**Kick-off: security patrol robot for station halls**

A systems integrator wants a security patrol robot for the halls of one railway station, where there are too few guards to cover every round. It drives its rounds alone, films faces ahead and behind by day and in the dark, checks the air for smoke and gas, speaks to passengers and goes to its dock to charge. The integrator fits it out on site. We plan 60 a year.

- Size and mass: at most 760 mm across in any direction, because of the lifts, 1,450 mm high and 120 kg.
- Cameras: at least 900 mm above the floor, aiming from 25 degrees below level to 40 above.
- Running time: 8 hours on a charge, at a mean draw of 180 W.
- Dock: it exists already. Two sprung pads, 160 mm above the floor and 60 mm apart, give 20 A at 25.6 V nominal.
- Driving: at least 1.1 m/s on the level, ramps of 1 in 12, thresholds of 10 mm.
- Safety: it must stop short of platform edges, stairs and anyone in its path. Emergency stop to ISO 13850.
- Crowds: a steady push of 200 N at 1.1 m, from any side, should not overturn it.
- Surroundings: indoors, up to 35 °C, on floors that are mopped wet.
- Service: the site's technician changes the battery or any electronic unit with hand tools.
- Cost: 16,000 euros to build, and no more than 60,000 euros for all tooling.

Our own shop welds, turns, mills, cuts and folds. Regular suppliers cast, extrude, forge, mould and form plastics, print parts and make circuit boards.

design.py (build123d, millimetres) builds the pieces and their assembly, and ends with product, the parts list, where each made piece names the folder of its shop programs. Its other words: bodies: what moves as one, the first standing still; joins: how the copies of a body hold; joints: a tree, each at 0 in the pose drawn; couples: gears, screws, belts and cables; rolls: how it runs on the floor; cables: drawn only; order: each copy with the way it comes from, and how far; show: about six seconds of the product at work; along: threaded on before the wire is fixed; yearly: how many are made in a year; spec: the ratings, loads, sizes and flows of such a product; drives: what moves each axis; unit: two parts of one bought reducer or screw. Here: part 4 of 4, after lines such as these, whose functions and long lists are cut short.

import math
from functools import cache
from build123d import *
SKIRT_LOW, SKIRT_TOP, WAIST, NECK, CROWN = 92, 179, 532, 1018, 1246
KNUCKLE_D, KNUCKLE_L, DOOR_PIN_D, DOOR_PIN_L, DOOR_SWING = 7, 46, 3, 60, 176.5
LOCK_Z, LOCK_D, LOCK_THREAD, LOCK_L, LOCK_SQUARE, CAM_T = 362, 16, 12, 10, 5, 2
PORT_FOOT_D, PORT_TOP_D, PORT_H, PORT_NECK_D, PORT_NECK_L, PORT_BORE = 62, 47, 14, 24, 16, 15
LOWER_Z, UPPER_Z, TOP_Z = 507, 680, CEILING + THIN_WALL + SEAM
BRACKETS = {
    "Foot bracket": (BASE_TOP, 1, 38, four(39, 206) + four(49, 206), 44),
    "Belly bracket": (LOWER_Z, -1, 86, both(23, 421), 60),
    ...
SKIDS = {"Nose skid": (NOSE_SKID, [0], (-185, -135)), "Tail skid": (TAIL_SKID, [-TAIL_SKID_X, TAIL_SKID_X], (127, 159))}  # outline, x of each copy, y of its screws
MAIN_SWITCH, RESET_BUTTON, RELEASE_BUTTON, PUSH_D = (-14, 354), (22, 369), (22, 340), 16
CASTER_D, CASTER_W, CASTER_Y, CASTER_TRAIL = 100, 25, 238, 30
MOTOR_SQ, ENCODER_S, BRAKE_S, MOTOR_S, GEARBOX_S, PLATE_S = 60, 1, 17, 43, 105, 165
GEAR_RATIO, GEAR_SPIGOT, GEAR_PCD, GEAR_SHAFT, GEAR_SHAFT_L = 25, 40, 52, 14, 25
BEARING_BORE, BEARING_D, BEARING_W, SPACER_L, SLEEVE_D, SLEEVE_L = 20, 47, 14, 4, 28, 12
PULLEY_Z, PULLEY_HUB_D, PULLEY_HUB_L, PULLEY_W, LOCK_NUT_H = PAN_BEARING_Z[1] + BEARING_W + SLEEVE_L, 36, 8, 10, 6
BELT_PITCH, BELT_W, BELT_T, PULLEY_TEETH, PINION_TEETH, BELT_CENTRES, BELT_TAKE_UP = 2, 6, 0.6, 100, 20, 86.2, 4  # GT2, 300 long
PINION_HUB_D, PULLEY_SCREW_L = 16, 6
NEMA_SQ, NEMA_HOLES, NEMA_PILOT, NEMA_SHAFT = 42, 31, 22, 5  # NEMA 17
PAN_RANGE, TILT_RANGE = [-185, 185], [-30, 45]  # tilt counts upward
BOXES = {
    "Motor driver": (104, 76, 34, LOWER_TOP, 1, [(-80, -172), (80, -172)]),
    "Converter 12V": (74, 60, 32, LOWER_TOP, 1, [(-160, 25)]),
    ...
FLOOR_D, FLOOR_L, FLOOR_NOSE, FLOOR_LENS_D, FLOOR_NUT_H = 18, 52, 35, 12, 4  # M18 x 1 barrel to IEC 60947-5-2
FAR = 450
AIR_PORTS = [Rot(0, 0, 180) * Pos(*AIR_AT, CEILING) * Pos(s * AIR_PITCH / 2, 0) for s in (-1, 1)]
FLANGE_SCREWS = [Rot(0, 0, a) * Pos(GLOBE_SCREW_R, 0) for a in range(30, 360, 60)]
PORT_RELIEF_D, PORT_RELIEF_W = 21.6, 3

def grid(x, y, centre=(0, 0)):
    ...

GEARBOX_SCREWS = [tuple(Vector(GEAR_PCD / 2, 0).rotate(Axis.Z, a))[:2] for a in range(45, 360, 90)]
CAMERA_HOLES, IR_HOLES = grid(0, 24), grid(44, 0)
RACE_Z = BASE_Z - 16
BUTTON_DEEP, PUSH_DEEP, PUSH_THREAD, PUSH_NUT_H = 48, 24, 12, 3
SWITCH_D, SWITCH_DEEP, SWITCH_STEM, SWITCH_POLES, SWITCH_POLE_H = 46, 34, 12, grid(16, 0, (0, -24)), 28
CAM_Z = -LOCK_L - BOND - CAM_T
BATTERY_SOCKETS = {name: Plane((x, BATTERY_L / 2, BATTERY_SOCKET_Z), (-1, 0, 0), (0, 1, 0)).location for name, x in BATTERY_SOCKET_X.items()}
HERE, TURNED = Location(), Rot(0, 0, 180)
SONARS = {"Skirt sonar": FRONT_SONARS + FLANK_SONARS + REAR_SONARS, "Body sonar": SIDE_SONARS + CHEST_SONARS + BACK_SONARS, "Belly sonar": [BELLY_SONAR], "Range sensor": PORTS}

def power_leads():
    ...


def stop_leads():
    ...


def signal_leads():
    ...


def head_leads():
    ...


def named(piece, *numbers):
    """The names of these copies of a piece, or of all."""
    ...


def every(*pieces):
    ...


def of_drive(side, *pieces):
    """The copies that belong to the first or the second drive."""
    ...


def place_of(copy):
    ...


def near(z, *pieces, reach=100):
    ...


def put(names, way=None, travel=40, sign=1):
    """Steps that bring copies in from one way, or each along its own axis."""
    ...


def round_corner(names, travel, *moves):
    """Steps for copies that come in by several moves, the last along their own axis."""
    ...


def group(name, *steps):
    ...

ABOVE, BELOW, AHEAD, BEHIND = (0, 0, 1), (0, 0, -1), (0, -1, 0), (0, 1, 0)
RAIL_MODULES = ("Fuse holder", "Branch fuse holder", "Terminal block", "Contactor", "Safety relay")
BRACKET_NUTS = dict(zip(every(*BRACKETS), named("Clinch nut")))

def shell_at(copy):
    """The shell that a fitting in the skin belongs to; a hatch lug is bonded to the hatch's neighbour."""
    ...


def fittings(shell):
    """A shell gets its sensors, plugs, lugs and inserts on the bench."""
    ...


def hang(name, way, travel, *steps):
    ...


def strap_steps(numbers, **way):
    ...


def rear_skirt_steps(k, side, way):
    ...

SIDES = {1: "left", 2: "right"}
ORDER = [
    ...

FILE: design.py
    *group("pan drive", put(every("Pan motor mount")), put(every("Pan motor stator", "Pan motor rotor"), ABOVE), put(every("Pan motor screw", "Pan pinion")), put(["Pulley screw-2"])),
    *group("lower bowl", put(every("Lower globe window")), put(every("Flange insert"), travel=6)),
    *hang("head", ABOVE, 320, put(every("Top deck")), put(near(TOP_Z, "Standoff", "Grommet", "Pan sensor", *BOXES)), put(every("Pan sensor screw")), put(["@neck"], BELOW), put(every("Neck screw")), put(["@camera unit"], BELOW, 190),
          put(every("Pulley spacer")), put(every("Pan pulley")), put(every("Spindle nut")), put(["Pulley screw-1", "Slip ring sleeve-1"]), put(["@pan drive"], ABOVE), [{"put": every("Pan belt"), "in_place": "threaded"}],
          put(every("Mount screw, thread lock")), put(every("Pan bridge")), put(near(TOP_Z, "Deck screw")), put(every("Slip ring case", "Slip ring rotor")), put(every("Slip ring screw", "Head board")), put(near(TOP_Z, "Board screw")),
          put(["@lower bowl"], BELOW, 110), *[round_corner([name], 12, place.position / 2) for name, place in zip(every("Flange screw"), FLANGE_SCREWS)]),
    *put(near(TOP_Z, "Upper post screw")),
    *hang("back", BEHIND, FAR, fittings("Back-1"), *[put([f"Lamp diffuser-{k}"], way, 20) + put(named("Lamp insert", k, k + 2, k + 4), travel=10, sign=-1)
            + put([f"Warning lamp-{k}"], way, 20) + put(named("Lamp screw", k, k + 2, k + 4), travel=20) for k, way in ((1, (-1, 0, 0)), (2, (1, 0, 0)))],
          put(every("Hood insert"), travel=10, sign=-1), put(["Stop button-1"], travel=60), put(["Switch nut-1"], travel=60)),
    *hang("chest", AHEAD, 320, fittings("Chest-1"), put(["Stop button-2"], travel=60), put(["Switch nut-2"], travel=60)), *put([n for n in every("Shell screw", "Back screw") if place_of(n).position.Z > WAIST]),
    *hang("hood", ABOVE, 260, put(every("Hood")), *[hang(name.lower(), BELOW, 200, fittings(name)) for name in every("Hood ledge left", "Hood ledge right")], put(every("Crown"))),
    *put(every("Hood screw")), *put(["Scoop-1"], AHEAD, 400), *hang("rear scoop", BEHIND, 400, put(every("Rear scoop")), put(every("Air duct"))),
    *put(every("Rim screw", "Scoop washer")), *put(every("Scoop screw")),
    *[step for k, way in ((1, (1, 0, 0)), (2, (-1, 0, 0))) for step in hang(f"side {k}", way, 160, fittings(f"Side panel-{k}")) + put([f"Flank window-{k}"], way)],
    *group("belly eye", put(every("Camera holder")), put(every("Holder insert", "Port window", "Belly camera")), put(every("Belly camera screw"))),
    *hang("belly", AHEAD, 120, fittings("Belly panel-1"), put(["@belly eye"], BEHIND), put(every("Holder screw"))),
    *hang("front skirt", AHEAD, 350, fittings("Front skirt-1")), *rear_skirt_steps(1, "left", (1, 1, 0)), *rear_skirt_steps(2, "right", (-1, 1, 0)),
    *put(every("Battery"), BEHIND, 360), *strap_steps((3, 4), path=[[0, 0, 40], [0, 150, 0]]), *put(every(*BATTERY_SOCKETS), travel=20),
    *group("switches", put(every("Switch panel")), put(every("Brake release button", "Reset button")), put(every("Button nut")), put(every("Main switch"), sign=-1), put(["Switch nut-3"])),
    {"put": ["@switches"], "path": [[0, 0, -15], [0, 120, 0]]},
    *[step for name in every("Switch panel screw") for step in round_corner([name], 20, (place_of(name).position.X, 0, 0), (0, 120, 0))],
    *group("flap", put(every("Cover frame")), put(every("Service cover"), BEHIND), put(every("Cover pin"), travel=80),
           put(every("Lock barrel", "Lock core")), put(every("Lock nut")), put(every("Lock cam"), sign=-1), put(every("Lock screw"))),
    *hang("hatch", BEHIND, 120, put(every("Rear hatch")), put(["@flap"], AHEAD)),
    *put([n for n in every("Shell screw", "Back screw", "Hem screw") if place_of(n).position.Z < WAIST]), *put(every("Cover screw")),
]


def made(material, finish, *names, **more):
    return {name: {"folder": name.lower().replace(" ", "_"), "material": material, "finish": finish, **more} for name in names}


def standard(size, *names, **more):
    return {name: {"bought": size, **more} for name in names}


def unit(what, grams, finish="black plastic", **more):
    return {"bought": what, "grams": grams, "finish": finish, **more}


def threads(d, pitch, spots, start, end, male=False):
    return [{"male": male, "d": d, "pitch": pitch, "from": [*spot, start], "to": [*spot, end]} for spot in spots]


def hub_thread(bore, hub):
    return [{"male": False, "d": 3, "pitch": 0.5, "from": [0, hub / 2, PULLEY_HUB_L / 2], "to": [0, bore / 2, PULLEY_HUB_L / 2]}]


def pairs(firsts, seconds, how):
    return [[a, b, how] for a, b in zip(firsts, seconds * len(firsts) if len(seconds) == 1 else seconds)]


def hinge(name, on, copy, axis=None, **more):
    """A hinge on the z axis of a copy."""
    place = place_of(copy)
    return {"name": name, "type": "hinge", "on": on, "moves": name, "at": list(place.position), "axis": axis or [round(v, 6) for v in Plane(place).z_dir], **more}


WHITE, BLACK, SMOKED, CENTRE = "#f1f1f1 paint", "#1f2220 plastic", "#24100f plastic", [(0, 0)]
# The brakes give 200 N: 2 m/s2 on the level, 2.4 times the pull of a ramp of 1 in 12 and 1.6 times that of 1 in 8. They only just hold on 1 in 5, so the slope sensor keeps the robot off it.
# From 2.7 m/s2 it nods onto the nose skid, where it bears 6.7 m/s2; the motors give 4.4 at peak
DRIVE_UNIT = "brushless servo gearmotor 24 V 200 W 3000 rpm, planetary gearbox 25:1, spring-applied brake 0.4 N m, encoder 1000 lines"
CASTER_UNIT = "swivel castor 100 x 25, double ball race, 120 kg"
PAN_UNIT, TILT_UNIT = "stepper motor NEMA 17 x 34, 12 V 0.8 A, 0.26 N m", "stepper motor NEMA 17 x 40, 0.9 degrees, with encoder, 1.7 A 1.5 ohm, 0.42 N m"
SLIP_UNIT, LOCK_UNIT = "capsule slip ring 22 mm, 24 ways 2 A", "miniature cam lock M12 x 10, 10.6 across flats"
SWITCH_THREAD, PUSH_THREADS = threads(22, 1, CENTRE, 0, -16, male=True), threads(PUSH_D, 1, CENTRE, 0, -PUSH_THREAD, male=True)
TURNING = ("Gearbox output", "Coupling", "Coupling spider", "Coupling key", "Axle", "Wheel bearing inner", "Bearing spacer", "Seal sleeve", "Hub key", "Wheel hub", "Tyre", "Hub washer", "Hub screw, thread lock")

product = {
    "name": "Security patrol robot",
    "yearly": 60,
    "pieces": {
        **made("ABS", WHITE, "Belly panel", "Rear hatch", "Side panel", "Chest", "Back", "Hood"),
        **made("ABS", BLACK, "Scoop", "Rear scoop", "Front skirt", "Rear skirt left", "Rear skirt right"),
        **made("PC", "grey plastic", "Lamp diffuser"),
        **made("PC", SMOKED, "Upper globe window", "Lower globe window", "Flank window"),
        **made("PC", "#26262a plastic", "Crown"),
        **made("acrylic", "#40201a plastic", "Port window"),
        **made("aluminium 6061-T6", WHITE, "Port rim", threads=threads(PORT_NECK_D, 1.5, CENTRE, -PORT_RELIEF_W, -PORT_NECK_L, male=True)),
        **made("copper", "nickel", "Charging contact"),
        **made("mild steel S235", "dark grey paint", "Base plate"),
        **made("mild steel S235", "zinc steel", "Battery tray", "Pan bridge", "Pan motor mount", "Sensor bracket"),
        **made("structural steel S355", "zinc steel", *BRACKETS, "Battery strap", "Switch panel"),
        **made("aluminium 6063-T6", "aluminium", "Lower post", "Middle post"),
        **made("aluminium 6061-T6", "aluminium", "Lower deck", "Upper deck", "Top deck", "Upper post", "Drive plate", "Bearing housing", "Pan housing"),
        **made("aluminium 6061-T6", "dark grey anodised aluminium", "Wheel hub"),
        **made("steel C45", "blackened steel", "Axle"),
        **made("stainless steel 303", "stainless steel", "Bearing spacer", "Pan spindle"),
        **made("stainless steel 303", "stainless steel", "Seal sleeve", "Pulley spacer", folder="seal_sleeve"),
        **made("rubber NR", "#4c4e4f rubber", "Tyre"),
        **made("rubber NR", "black rubber", "Slip ring sleeve"),
        **made("foam", "black rubber", "Strap pad", "Air duct"),
        **made("acetal (POM)", BLACK, *SKIDS),
        **made("PA12", "dark grey plastic", "Pan platform", "Camera cradle", "Camera holder", "Cover frame", "Hatch lug", "Hood ledge left", "Hood ledge right"),
        **made("PA12", WHITE, "Service cover"),
        **made("FR4", "green", "Controller board", "Head board"),
        # Screws in posts, drives, caster and pulleys go in with thread lock; those that clamp or enter plastics have a nylon patch (DIN 267-28)
        **standard("ISO4762 M8x30", "Skid screw"),
        **standard("ISO4762 M8x25", "Post foot screw", "Drive screw"),
        **standard("ISO4762 M8x20", "Post head screw"),
        **standard("ISO4762 M8x12", "Caster screw"),
        **standard("ISO7380 M8x20", "Hub screw, thread lock"),
        **standard("ISO4762 M6x20", "Housing screw", "Upper post screw"),
        **standard("ISO4762 M6x12", "Strap screw", "Tray screw"),
        **standard("ISO4762 M5x20", "Gearbox screw"),
        **standard("ISO4762 M5x16", "Neck screw", "Tilt screw"),
        **standard("ISO4762 M4x6", "Rail screw", "Bonding screw"),
        **standard("ISO4762 M4x8", "Deck screw", "Switch panel screw", "Mount screw, thread lock"),
        **standard("ISO4762 M4x12", "Spindle screw"),
        **standard("ISO4762 M4x30", "Fan screw"),
        **standard("ISO7380 M4x5", "Lock screw"),
        **standard("ISO7380 M4x12", "Holder screw", "Bowl screw", finish="blackened steel"),
        **standard("ISO7380 M4x8", "Hood screw", finish="blackened steel"),
        **standard("ISO7380 M4x10", "Shell screw", finish="blackened steel"),
        **standard("ISO7380 M4x10", "Back screw", "Hem screw", finish=WHITE),
        **standard("ISO7380 M4x8", "Scoop screw", finish="stainless steel"),
        **standard("ISO4762 M3x5", "Pan motor screw", "Slip ring screw"),
        **standard("ISO4762 M3x8", "Board screw", "Stepper screw", "Camera screw", "Infrared lamp screw"),
        **standard("ISO7380 M3x8", "Rim screw", "Cover screw", "Lamp screw", "Pan sensor screw"),
        **standard("ISO4026 M3x6", "Pulley screw"),
        **standard("ISO4026 M3x10", "Set screw"),
        **standard("ISO4762 M2x6", "Flange screw", finish="blackened steel"),
        **standard("INSERT M2x3", "Flange insert"),
        **standard("ISO4035 M8", "Contact nut"),
        **standard("TAPPING 2.9x9.5", "Belly camera screw"),
        **standard("CLINCH M4", "Clinch nut"),
        **standard("STANDOFF M3x12", "Standoff"),
        **standard("INSERT M3x4", "Rim insert", "Cradle insert", "Cover insert", "Lamp insert"),
        **standard("INSERT M4x4", "Hood insert", "Scoop insert"),
        **standard("INSERT M4x8", "Holder insert"),
        **standard("INSERT M5x10", "Tilt insert"),
        **standard("ISO2338 6x16", "Drive dowel"),
        **standard("ISO2338 3x60", "Cover pin"),
        **standard("BEARING 6204", "Wheel bearing inner", "Wheel bearing outer", "Pan bearing inner", "Pan bearing outer"),
        **standard("BEARING 625", "Tilt bearing inner", "Tilt bearing outer"),
        "Gearbox case": unit(DRIVE_UNIT, 750, "steel", threads=threads(5, 0.8, GEARBOX_SCREWS, PLATE_S, PLATE_S - 11)),
        "Gearbox output": unit(DRIVE_UNIT, 320, "steel"),
        "Motor stator": unit(DRIVE_UNIT, 780, "black paint"),
        "Motor rotor": unit(DRIVE_UNIT, 290, "steel"),
        "Motor brake": unit(DRIVE_UNIT, 400, "dark grey paint"),
        "Motor encoder": unit(DRIVE_UNIT, 60),
        "Coupling": unit("jaw coupling size 14: steel clamp hub with its screw, bore 14 with keyway", 60, "steel"),
        "Coupling spider": unit("jaw coupling spider size 14, 64 Shore D, 16 N m, 32 N m peak", 5, "green plastic", material="TPU"),
        "Coupling key": unit("parallel key DIN 6885 A 5x5x12", 2, "steel"),
        "Hub key": unit("parallel key DIN 6885 A 6x6x16", 4, "steel"),
        "Retaining ring": unit("internal retaining clip DIN 472 47x1.75", 6, "blackened steel", material="spring steel", flexible=True),
        "Shaft seal": unit("radial shaft seal 28x47x7 NBR", 14, "black rubber", material="rubber NBR"),
        "Scoop washer": unit("large washer ISO 7093, 4.3 x 12 x 1", 0.8, "stainless steel"),
        "Hub washer": unit("hardened shaft end washer 8.4 x 30 x 4", 20, "blackened steel"),
        "Caster plate": unit(CASTER_UNIT, 330, "zinc steel"),
        "Caster fork": unit(CASTER_UNIT, 320, "zinc steel"),
        "Caster wheel": unit(CASTER_UNIT, 210, "#3c4040 plastic"),
        "Lock barrel": unit(LOCK_UNIT, 7, "chrome", threads=threads(LOCK_THREAD, 1, CENTRE, 0, -LOCK_L, male=True)),
        "Lock core": unit(LOCK_UNIT, 4, "chrome", threads=threads(4, 0.7, CENTRE, CAM_Z, CAM_Z + 7)),
        "Lock cam": unit("straight lock cam 31 x 2 for a 5 square", 5, "zinc steel"),
        "Lock nut": unit("panel nut M12 x 1", 1, "zinc steel", threads=threads(LOCK_THREAD, 1, CENTRE, 0, 3)),
        "Pan pulley": unit("timing pulley GT2, 100 teeth, bore 20, with an index hole 5", 85, "aluminium", threads=hub_thread(BEARING_BORE, PULLEY_HUB_D)),
        "Pan pinion": unit("timing pulley GT2, 20 teeth, bore 5", 7, "aluminium", threads=hub_thread(NEMA_SHAFT, PINION_HUB_D)),
        "Pan belt": unit("timing belt GT2 300 x 6", 3, "black rubber", material="rubber CR"),
        "Spindle nut": unit("self-locking bearing nut M20 x 1", 19, "steel", threads=threads(BEARING_BORE, 1, CENTRE, 0, LOCK_NUT_H)),
        "Grommet": unit("cable grommet for a 40 hole", 7, "black rubber", material="rubber EPDM"),
        "Cable gland": unit("cable gland M12 x 1.5 for 3 to 6 mm", 5, threads=threads(12, 1.5, CENTRE, 0, -8, male=True)),
        "Port nut": unit("back nut M24 x 1.5, 30 across flats", 4, threads=threads(PORT_NECK_D, 1.5, CENTRE, 0, 6)),
        "Switch nut": unit("panel nut M22 x 1", 3, threads=threads(22, 1, CENTRE, 0, 5)),
        "Button nut": unit("panel nut M16 x 1", 2, threads=threads(PUSH_D, 1, CENTRE, 0, PUSH_NUT_H)),
        "Sensor nut": unit("sensor nut M18 x 1, 24 across flats", 8, "nickel", threads=threads(FLOOR_D, 1, CENTRE, 0, FLOOR_NUT_H)),
        "Battery": unit("LiFePO4 battery 25.6 V 80 Ah with BMS protection, thermistor, coulomb counter, RS-485, internal fuses (load 50 A, charge 25 A) and touch-proof sockets for load, switched charge and signals", 22000, "#28508c paint"),
        "Battery plug": unit("keyed flat two-pole touch-proof plug 60 A", 25, "yellow plastic"),
        "Charge plug": unit("keyed round two-pole touch-proof plug 30 A", 20, "blue plastic"),
        "Signal plug": unit("keyed round five-pole signal plug", 12),
        "Release battery": unit("brake release unit: NiMH battery 24 V 0.8 Ah with charger, fuse and two diode-coupled outputs", 380, "grey plastic"),
        "Equipment rail": unit("top-hat rail EN 60715 35 x 7.5, 290 long", 100, "zinc steel"),
        "Warning lamp": unit("flexible LED warning lamp panel, red and blue, 12 V 5 W", 110, "#401010 plastic"),
        "Contact lug": unit("angled ring terminal M8, 6 mm2", 4, "nickel", material="copper"),
        "Bonding lug": unit("angled ring terminal M4, 6 mm2", 3, "nickel", material="copper"),
        "Fuse holder": unit("rail fuse holder with fuse 40 A 32 V", 70, "light grey plastic"),
        "Branch fuse holder": unit("rail fuse holder with fuse 10 A 32 V", 70, "light grey plastic"),
        "Terminal block": unit("rail distribution block 80 A", 80, "grey plastic"),
        "Contactor": unit("DC contactor 40 A, coil 24 V 3 W with diode", 380, "light grey plastic"),
        "Safety relay": unit("configurable safety relay 24 V 4 W, ten two-channel inputs, reset input, speed and direction monitor", 340, "yellow plastic"),
        "Main switch": unit("battery main switch 32 V 50 A", 130, threads=threads(22, 1, CENTRE, 0, SWITCH_STEM, male=True)),
        "Stop button": unit("emergency stop button, mushroom 40, two NC contacts 24 V", 70, "red plastic", threads=SWITCH_THREAD),
        "Brake release button": unit("push button 16, 24 V 2 A", 15, threads=PUSH_THREADS),
        "Reset button": unit("push button 16, 24 V 2 A", 15, "blue plastic", threads=PUSH_THREADS),
        "Motor driver": unit("servo driver 24 V, 15 A, 30 A peak, CAN, brake output", 380, "black paint"),
        "Converter 12V": unit("DC-DC converter 24 V to 12 V 10 A", 280, "aluminium"),
        "Converter 5V": unit("DC-DC converter 24 V to 5 V 3 A", 110, "aluminium"),
        "Computer": unit("fanless industrial computer 12 V 35 W", 1700, "dark grey paint"),
        "Router": unit("Wi-Fi and 4G router 12 V 5 W", 220, "#28508c plastic"),
        "Antenna": unit("puck antenna, Wi-Fi and 4G", 45),
        "Inertial unit": unit("inertial unit with compass, CAN, 12 V 0.5 W", 50, "orange paint"),
        "Slope sensor": unit("two-axis safety inclination switch, two thresholds with OSSD outputs, 24 V 1 W", 80, "yellow plastic"),
        "Sonar hub": unit("ultrasonic controller, 20 channels, RS-485, stop output, 5 V 2 W", 240),
        "Air module": unit("aspirated air module for smoke, dust, CO, humidity and temperature, USB 5 V 1 W", 90, "light grey plastic"),
        "Microphone": unit("microphone module, USB 5 V", 15),
        "Amplifier": unit("class D audio amplifier, two channels, 12 V 12 W", 90, "black paint"),
        "Speaker": unit("loudspeaker 4 ohm 5 W", 160),
        "Fan": unit("fan 120 x 25, 12 V 2 W", 140),
        "Laser scanner": unit("safety laser scanner, 3 m protective field, two OSSD outputs, Ethernet, 24 V 4 W", 450),
        "Floor sensor": unit("optical distance sensor M18, 1 m, with OSSD outputs, 24 V 1 W", 50, threads=threads(FLOOR_D, 1, CENTRE, FLOOR_NOSE - FLOOR_L, FLOOR_NOSE, male=True)),
        "Sonar plug": unit("keyed three-pole sensor plug", 2),
        "Range sensor": unit("ultrasonic range sensor 42 in a push-in rubber sleeve, 5 V", 25, "#38383c plastic"),
        **{name: unit("ultrasonic sensor head 21 in a push-in rubber sleeve, 5 V", 9, finish) for name, finish in (("Skirt sonar", BLACK), ("Body sonar", "grey plastic"), ("Belly sonar", "white plastic"))},
        "Belly camera": unit("infrared camera module, USB 5 V 1 W", 50),
        "Zoom camera": unit("network zoom block camera 12 V 4 W", 260, "black paint", threads=threads(3, 0.5, CAMERA_HOLES, 0, 5)),
        "Night camera": unit("near-infrared network camera 12 V 2 W", 110, "dark grey paint", threads=threads(3, 0.5, CAMERA_HOLES, 0, 5)),
        "Infrared lamp": unit("infrared LED lamp 850 nm, 12 V 4 W", 90, "#7858f0 plastic", threads=threads(3, 0.5, IR_HOLES, 0, 5)),
        "Pan sensor": unit("reflective optical sensor 3.3 V", 2),
        "Pan motor stator": unit(PAN_UNIT, 160, "black paint", threads=threads(3, 0.5, grid(NEMA_HOLES, NEMA_HOLES), 0, -4.5)),
        "Pan motor rotor": unit(PAN_UNIT, 60, "steel"),
        "Tilt motor stator": unit(TILT_UNIT, 260, "black paint", threads=threads(3, 0.5, grid(NEMA_HOLES, NEMA_HOLES), 0, -4.5)),
        "Tilt motor rotor": unit(TILT_UNIT, 70, "steel"),
        "Slip ring case": unit(SLIP_UNIT, 25),
        "Slip ring rotor": unit(SLIP_UNIT, 5),
    },
    "bodies": {
        "frame": ["Base plate-1"],
        **{f"{side} wheel": of_drive(k, *TURNING) for k, side in SIDES.items()},
        **{f"{side} rotor": [f"Motor rotor-{k}"] for k, side in SIDES.items()},
        "caster swivel": every("Caster fork"),
        "caster wheel": every("Caster wheel"),
        "pan": every("Pan platform", "Pan spindle", "Spindle screw", "Pan bearing inner", "Pulley spacer", "Pan pulley", "Spindle nut", "Slip ring sleeve", "Slip ring rotor",
                     "Tilt bearing outer", "Tilt motor stator", "Stepper screw", "Infrared lamp", "Infrared lamp screw") + ["Pulley screw-1"],
        "pan rotor": every("Pan motor rotor", "Pan pinion") + ["Pulley screw-2"],
        "tilt": every("Camera cradle", "Tilt motor rotor", "Cradle insert", "Set screw", "Tilt insert", "Tilt screw", "Tilt bearing inner", "Zoom camera", "Night camera", "Camera screw"),
        "cover": every("Service cover", "Lock barrel", "Lock nut"),
        "lock": every("Lock core", "Lock cam", "Lock screw"),
    },
    "joins": [
        *[[nut_name, name, "press"] for name, nut_name in BRACKET_NUTS.items()],
        *pairs(near(UPPER_Z, "Standoff"), ["Upper deck-1"], "press"),
        *pairs(near(TOP_Z, "Standoff"), ["Top deck-1"], "press"),
        *pairs(named("Drive dowel"), named("Drive plate", 2, 1, 2, 1), "press"),
        *pairs(named("Wheel bearing inner"), named("Axle", 1, 1, 2, 2), "press"),
        *pairs(named("Shaft seal"), named("Bearing housing"), "press"),
        ["Pan bearing inner-1", "Pan spindle-1", "press"],
        *pairs(named("Coupling"), ["Gearbox output-1", "Axle-1", "Gearbox output-2", "Axle-2"], "clamp"),
        *pairs(named("Tyre"), named("Wheel hub"), "overmould"),
        *pairs(named("Strap pad"), named("Battery strap"), "glue"), ["Air duct-1", "Rear scoop-1", "glue"],
        *pairs(every(*RAIL_MODULES), ["Equipment rail-1"], "snap"),
        # Plugs hold by the grip of their contacts and seals
        *pairs(named("Sonar plug"), every(*SONARS), "press"),
        *pairs(every(*BATTERY_SOCKETS), ["Battery-1"], "press"),
        # Glazing is bonded with an adhesive that suits polycarbonate
        *pairs(named("Lamp diffuser"), ["Back-1"], "glue"),
        *pairs(named("Flank window"), named("Lamp diffuser"), "glue"),
        *pairs(every("Crown", "Hood ledge left", "Hood ledge right"), ["Hood-1"], "glue"),
        ["Cover frame-1", "Rear hatch-1", "glue"], ["Cover pin-1", "Cover frame-1", "glue"], ["Port window-1", "Camera holder-1", "glue"],
        *[[name, shell_at(name), "glue"] for name in named("Hatch lug")],
        ["Tilt bearing outer-1", "Pan platform-1", "glue"], ["Slip ring sleeve-1", "Pan spindle-1", "glue"],
        # Ultrasonic sensors and the slip ring's rotor hold by rubber sleeves, so that they can be changed
        *pairs(named("Range sensor"), named("Port rim"), "press"),
        *[[name, shell_at(name), "press"] for name in every("Skirt sonar", "Body sonar", "Belly sonar")],
        ["Slip ring rotor-1", "Slip ring sleeve-1", "press"],
        # The inserts are knurled and set with heat
        *pairs(named("Flange insert"), ["Lower globe window-1"], "press"),
        *pairs(named("Hood insert"), named("Lamp diffuser") * 2, "press"),
        *pairs(named("Lamp insert"), named("Lamp diffuser") * 3, "press"),
        *pairs(named("Cover insert"), named("Hatch lug"), "press"),
        *[[name, shell_at(name), "press"] for name in every("Rim insert", "Scoop insert")],
        *pairs(named("Holder insert"), ["Camera holder-1"], "press"),
        *pairs(every("Tilt insert", "Cradle insert"), ["Camera cradle-1"], "press"),
    ],
    "joints": [
        *[hinge(f"{side} wheel", "frame", f"Tyre-{k}", [1, 0, 0]) for k, side in SIDES.items()],
        *[hinge(f"{side} rotor", "frame", f"Motor rotor-{k}", [1, 0, 0]) for k, side in SIDES.items()],
        hinge("caster swivel", "frame", "Caster fork-1", at=[0, CASTER_Y, RACE_Z]),
        hinge("caster wheel", "caster swivel", "Caster wheel-1"),
        hinge("pan", "frame", "Pan bearing inner-1", range=PAN_RANGE),
        hinge("pan rotor", "frame", "Pan pinion-1", list(ABOVE)),
        hinge("tilt", "pan", "Camera cradle-1", [-1, 0, 0], range=TILT_RANGE),
        hinge("cover", "frame", "Cover pin-1", range=[0, DOOR_SWING], after={"lock": 90}, holds_by="hand"),
        hinge("lock", "cover", "Lock core-1", holds_by=["Lock barrel-1", "Lock core-1"]),
    ],
    "couples": [
        *[{"follows": f"{side} rotor", "drive": f"{side} wheel", "ratio": GEAR_RATIO, "between": [f"Motor rotor-{k}", f"Gearbox output-{k}"], "unit": True} for k, side in SIDES.items()],
        {"follows": "pan rotor", "drive": "pan", "ratio": PULLEY_TEETH / PINION_TEETH, "between": ["Pan pinion-1", "Pan pulley-1"], "belt": "Pan belt-1"},
    ],
    "drives": [
        *[{"joint": f"{side} wheel", "by": [f"Motor stator-{k}", f"Motor rotor-{k}"], "rated": 14, "peak": 22, "speed": 720, "brake": True} for k, side in SIDES.items()],
        {"joint": "pan", "by": ["Pan motor stator-1", "Pan motor rotor-1"], "rated": 0.5, "peak": 0.85, "speed": 60},  # 0.36 degrees a full step, in 16 microsteps
        {"joint": "tilt", "by": ["Tilt motor stator-1", "Tilt motor rotor-1"], "rated": 0.25, "peak": 0.4, "speed": 45},  # rated at 1 A, 3 W; it holds on half that current
    ],
    "rolls": {"along": list(AHEAD), "wheels": [["left wheel", "Tyre-1"], ["right wheel", "Tyre-2"], ["caster wheel", "Caster wheel-1"]]},
    # Rails
    #   25.6 V, 40 A: battery with its own fuse, plug, main switch, fuse, distribution blocks (red and black, 6 mm2). The minus block is bonded to the frame (green).
    #   Charging, 20 A: the dock's contacts feed the battery's round charge socket (4 mm2, 25 A fuse in the pack), which is dead until the pack finds the dock's voltage and the computer enables it.
    #   25.6 V drive rail, 30 A at peak: two contactors in series, to both motor drivers (6 mm2).
    #   25.6 V, 10 A: branch fuse to both converters, the release battery's charger, the drivers' logic and brake supply, and the safety relay, which feeds scanner, floor sensors and slope sensor (1.5 mm2). It stays on in a stop.
    #   24 V, 1 A: the release battery, to both brakes while the release button is held (black), so that staff with the flap's key can push a dead robot.
    #   12 V, 10 A: converter to computer, router, amplifier and controller board; from the board to fans, warning lamps, inertial unit and head board.
    #   12 V, 3 A: the head board's fuse, ahead of the slip ring. Of the ring's 24 ways the cameras' supply takes 4 (0.5 A), the lamp 2, the tilt motor 4, its encoder 4 and the video 8.
    #   5 V, 3 A: converter to the sonar hub.
    # Loads and inputs
    #   Drive motors, 14 A at peak: each from its driver (orange). Their brakes and encoders: the driver's brake output and encoder input (grey).
    #   The two stop buttons in series, scanner, the four floor sensors, the slope sensor's two thresholds and the sonar hub's stop output: each a two-channel input of the safety relay; reset button: its reset input (yellow).
    #   The relay drops both contactors and the drivers' enable, so the brakes close, and reports to the controller board. One link between the drivers shares enable, logic supply and the encoders' copies for the relay.
    #   From 1.26 m/s the robot stops 0.49 m after a floor sensor trips on the level, and 0.77 m after it down 1 in 12; the spots lie 0.80 m ahead. The scanner needs 0.08 m more, and its field reaches 0.9 m.
    #   On more than 3 degrees the relay holds the speed to 0.5 m/s (0.2 m to stop down 1 in 8); on more than 8 degrees it stops the robot. After such trips it lets the robot creep clear; a stop button needs the reset.
    #   A wheel that runs backward, in reversing or a turn on the spot, is held to 0.1 m/s (10 mm to stop). The rear floor sensors then guard edges, and the flank and rear sonars stop it 0.3 m from a leg, except on the last run into the dock.
    #   Battery's state of charge, current, warnings and charge enable: by the signal plug and RS-485 to the computer (violet). It docks at 15% and leaves at 90%, or at 100% once the pack has aged below 94% of its capacity.
    #   Drivers and inertial unit: the controller board's CAN (violet). Sonar heads and range sensors: by their plugs to the sonar hub (grey), by RS-485 to the board (violet).
    #   Fans (black) and warning lamps (white): the controller board's switched outputs.
    #   Scanner's data, belly camera and router (blue); microphone, air module and amplifier (white): computer. Speakers: amplifier (white). Antennas: router (black).
    #   Pan motor and its home sensor: head board. Tilt motor, its encoder, the cameras' supply and the infrared lamp: head board, by the slip ring. Video: by the slip ring to the computer (blue).
    # A sheath of several cores is one cable; ties and the plugs on the equipment's socket rows are left out
    "cables": power_leads() + stop_leads() + signal_leads() + head_leads(),
    "order": ORDER,  # the harness is laid before the shells are hung, and each shell's plugs go in as it is offered up
    "show": [
        {"move": {"roll": 600}, "seconds": 1.5},
        {"light": True, "move": {"pan": 180, "tilt": -30}, "seconds": 1.5},
        {"move": {"pan": -30, "tilt": 45}, "seconds": 1.5},
        {"move": {"roll": 1200, "pan": 0, "tilt": 0}, "seconds": 1.5},
    ],
    "spec": {
        "size": [680, 680, 1300], "grams": 100000, "volts": 25.6, "watts": 180, "run_hours": 8,  # the mean power is an estimate
        "flows": [{"of": "air", **{mouth: list((TURNED * port * Pos(0, 0, 1)).position) for mouth, port in zip(("in", "out"), AIR_PORTS)}, "bore": 8}],
    },
}
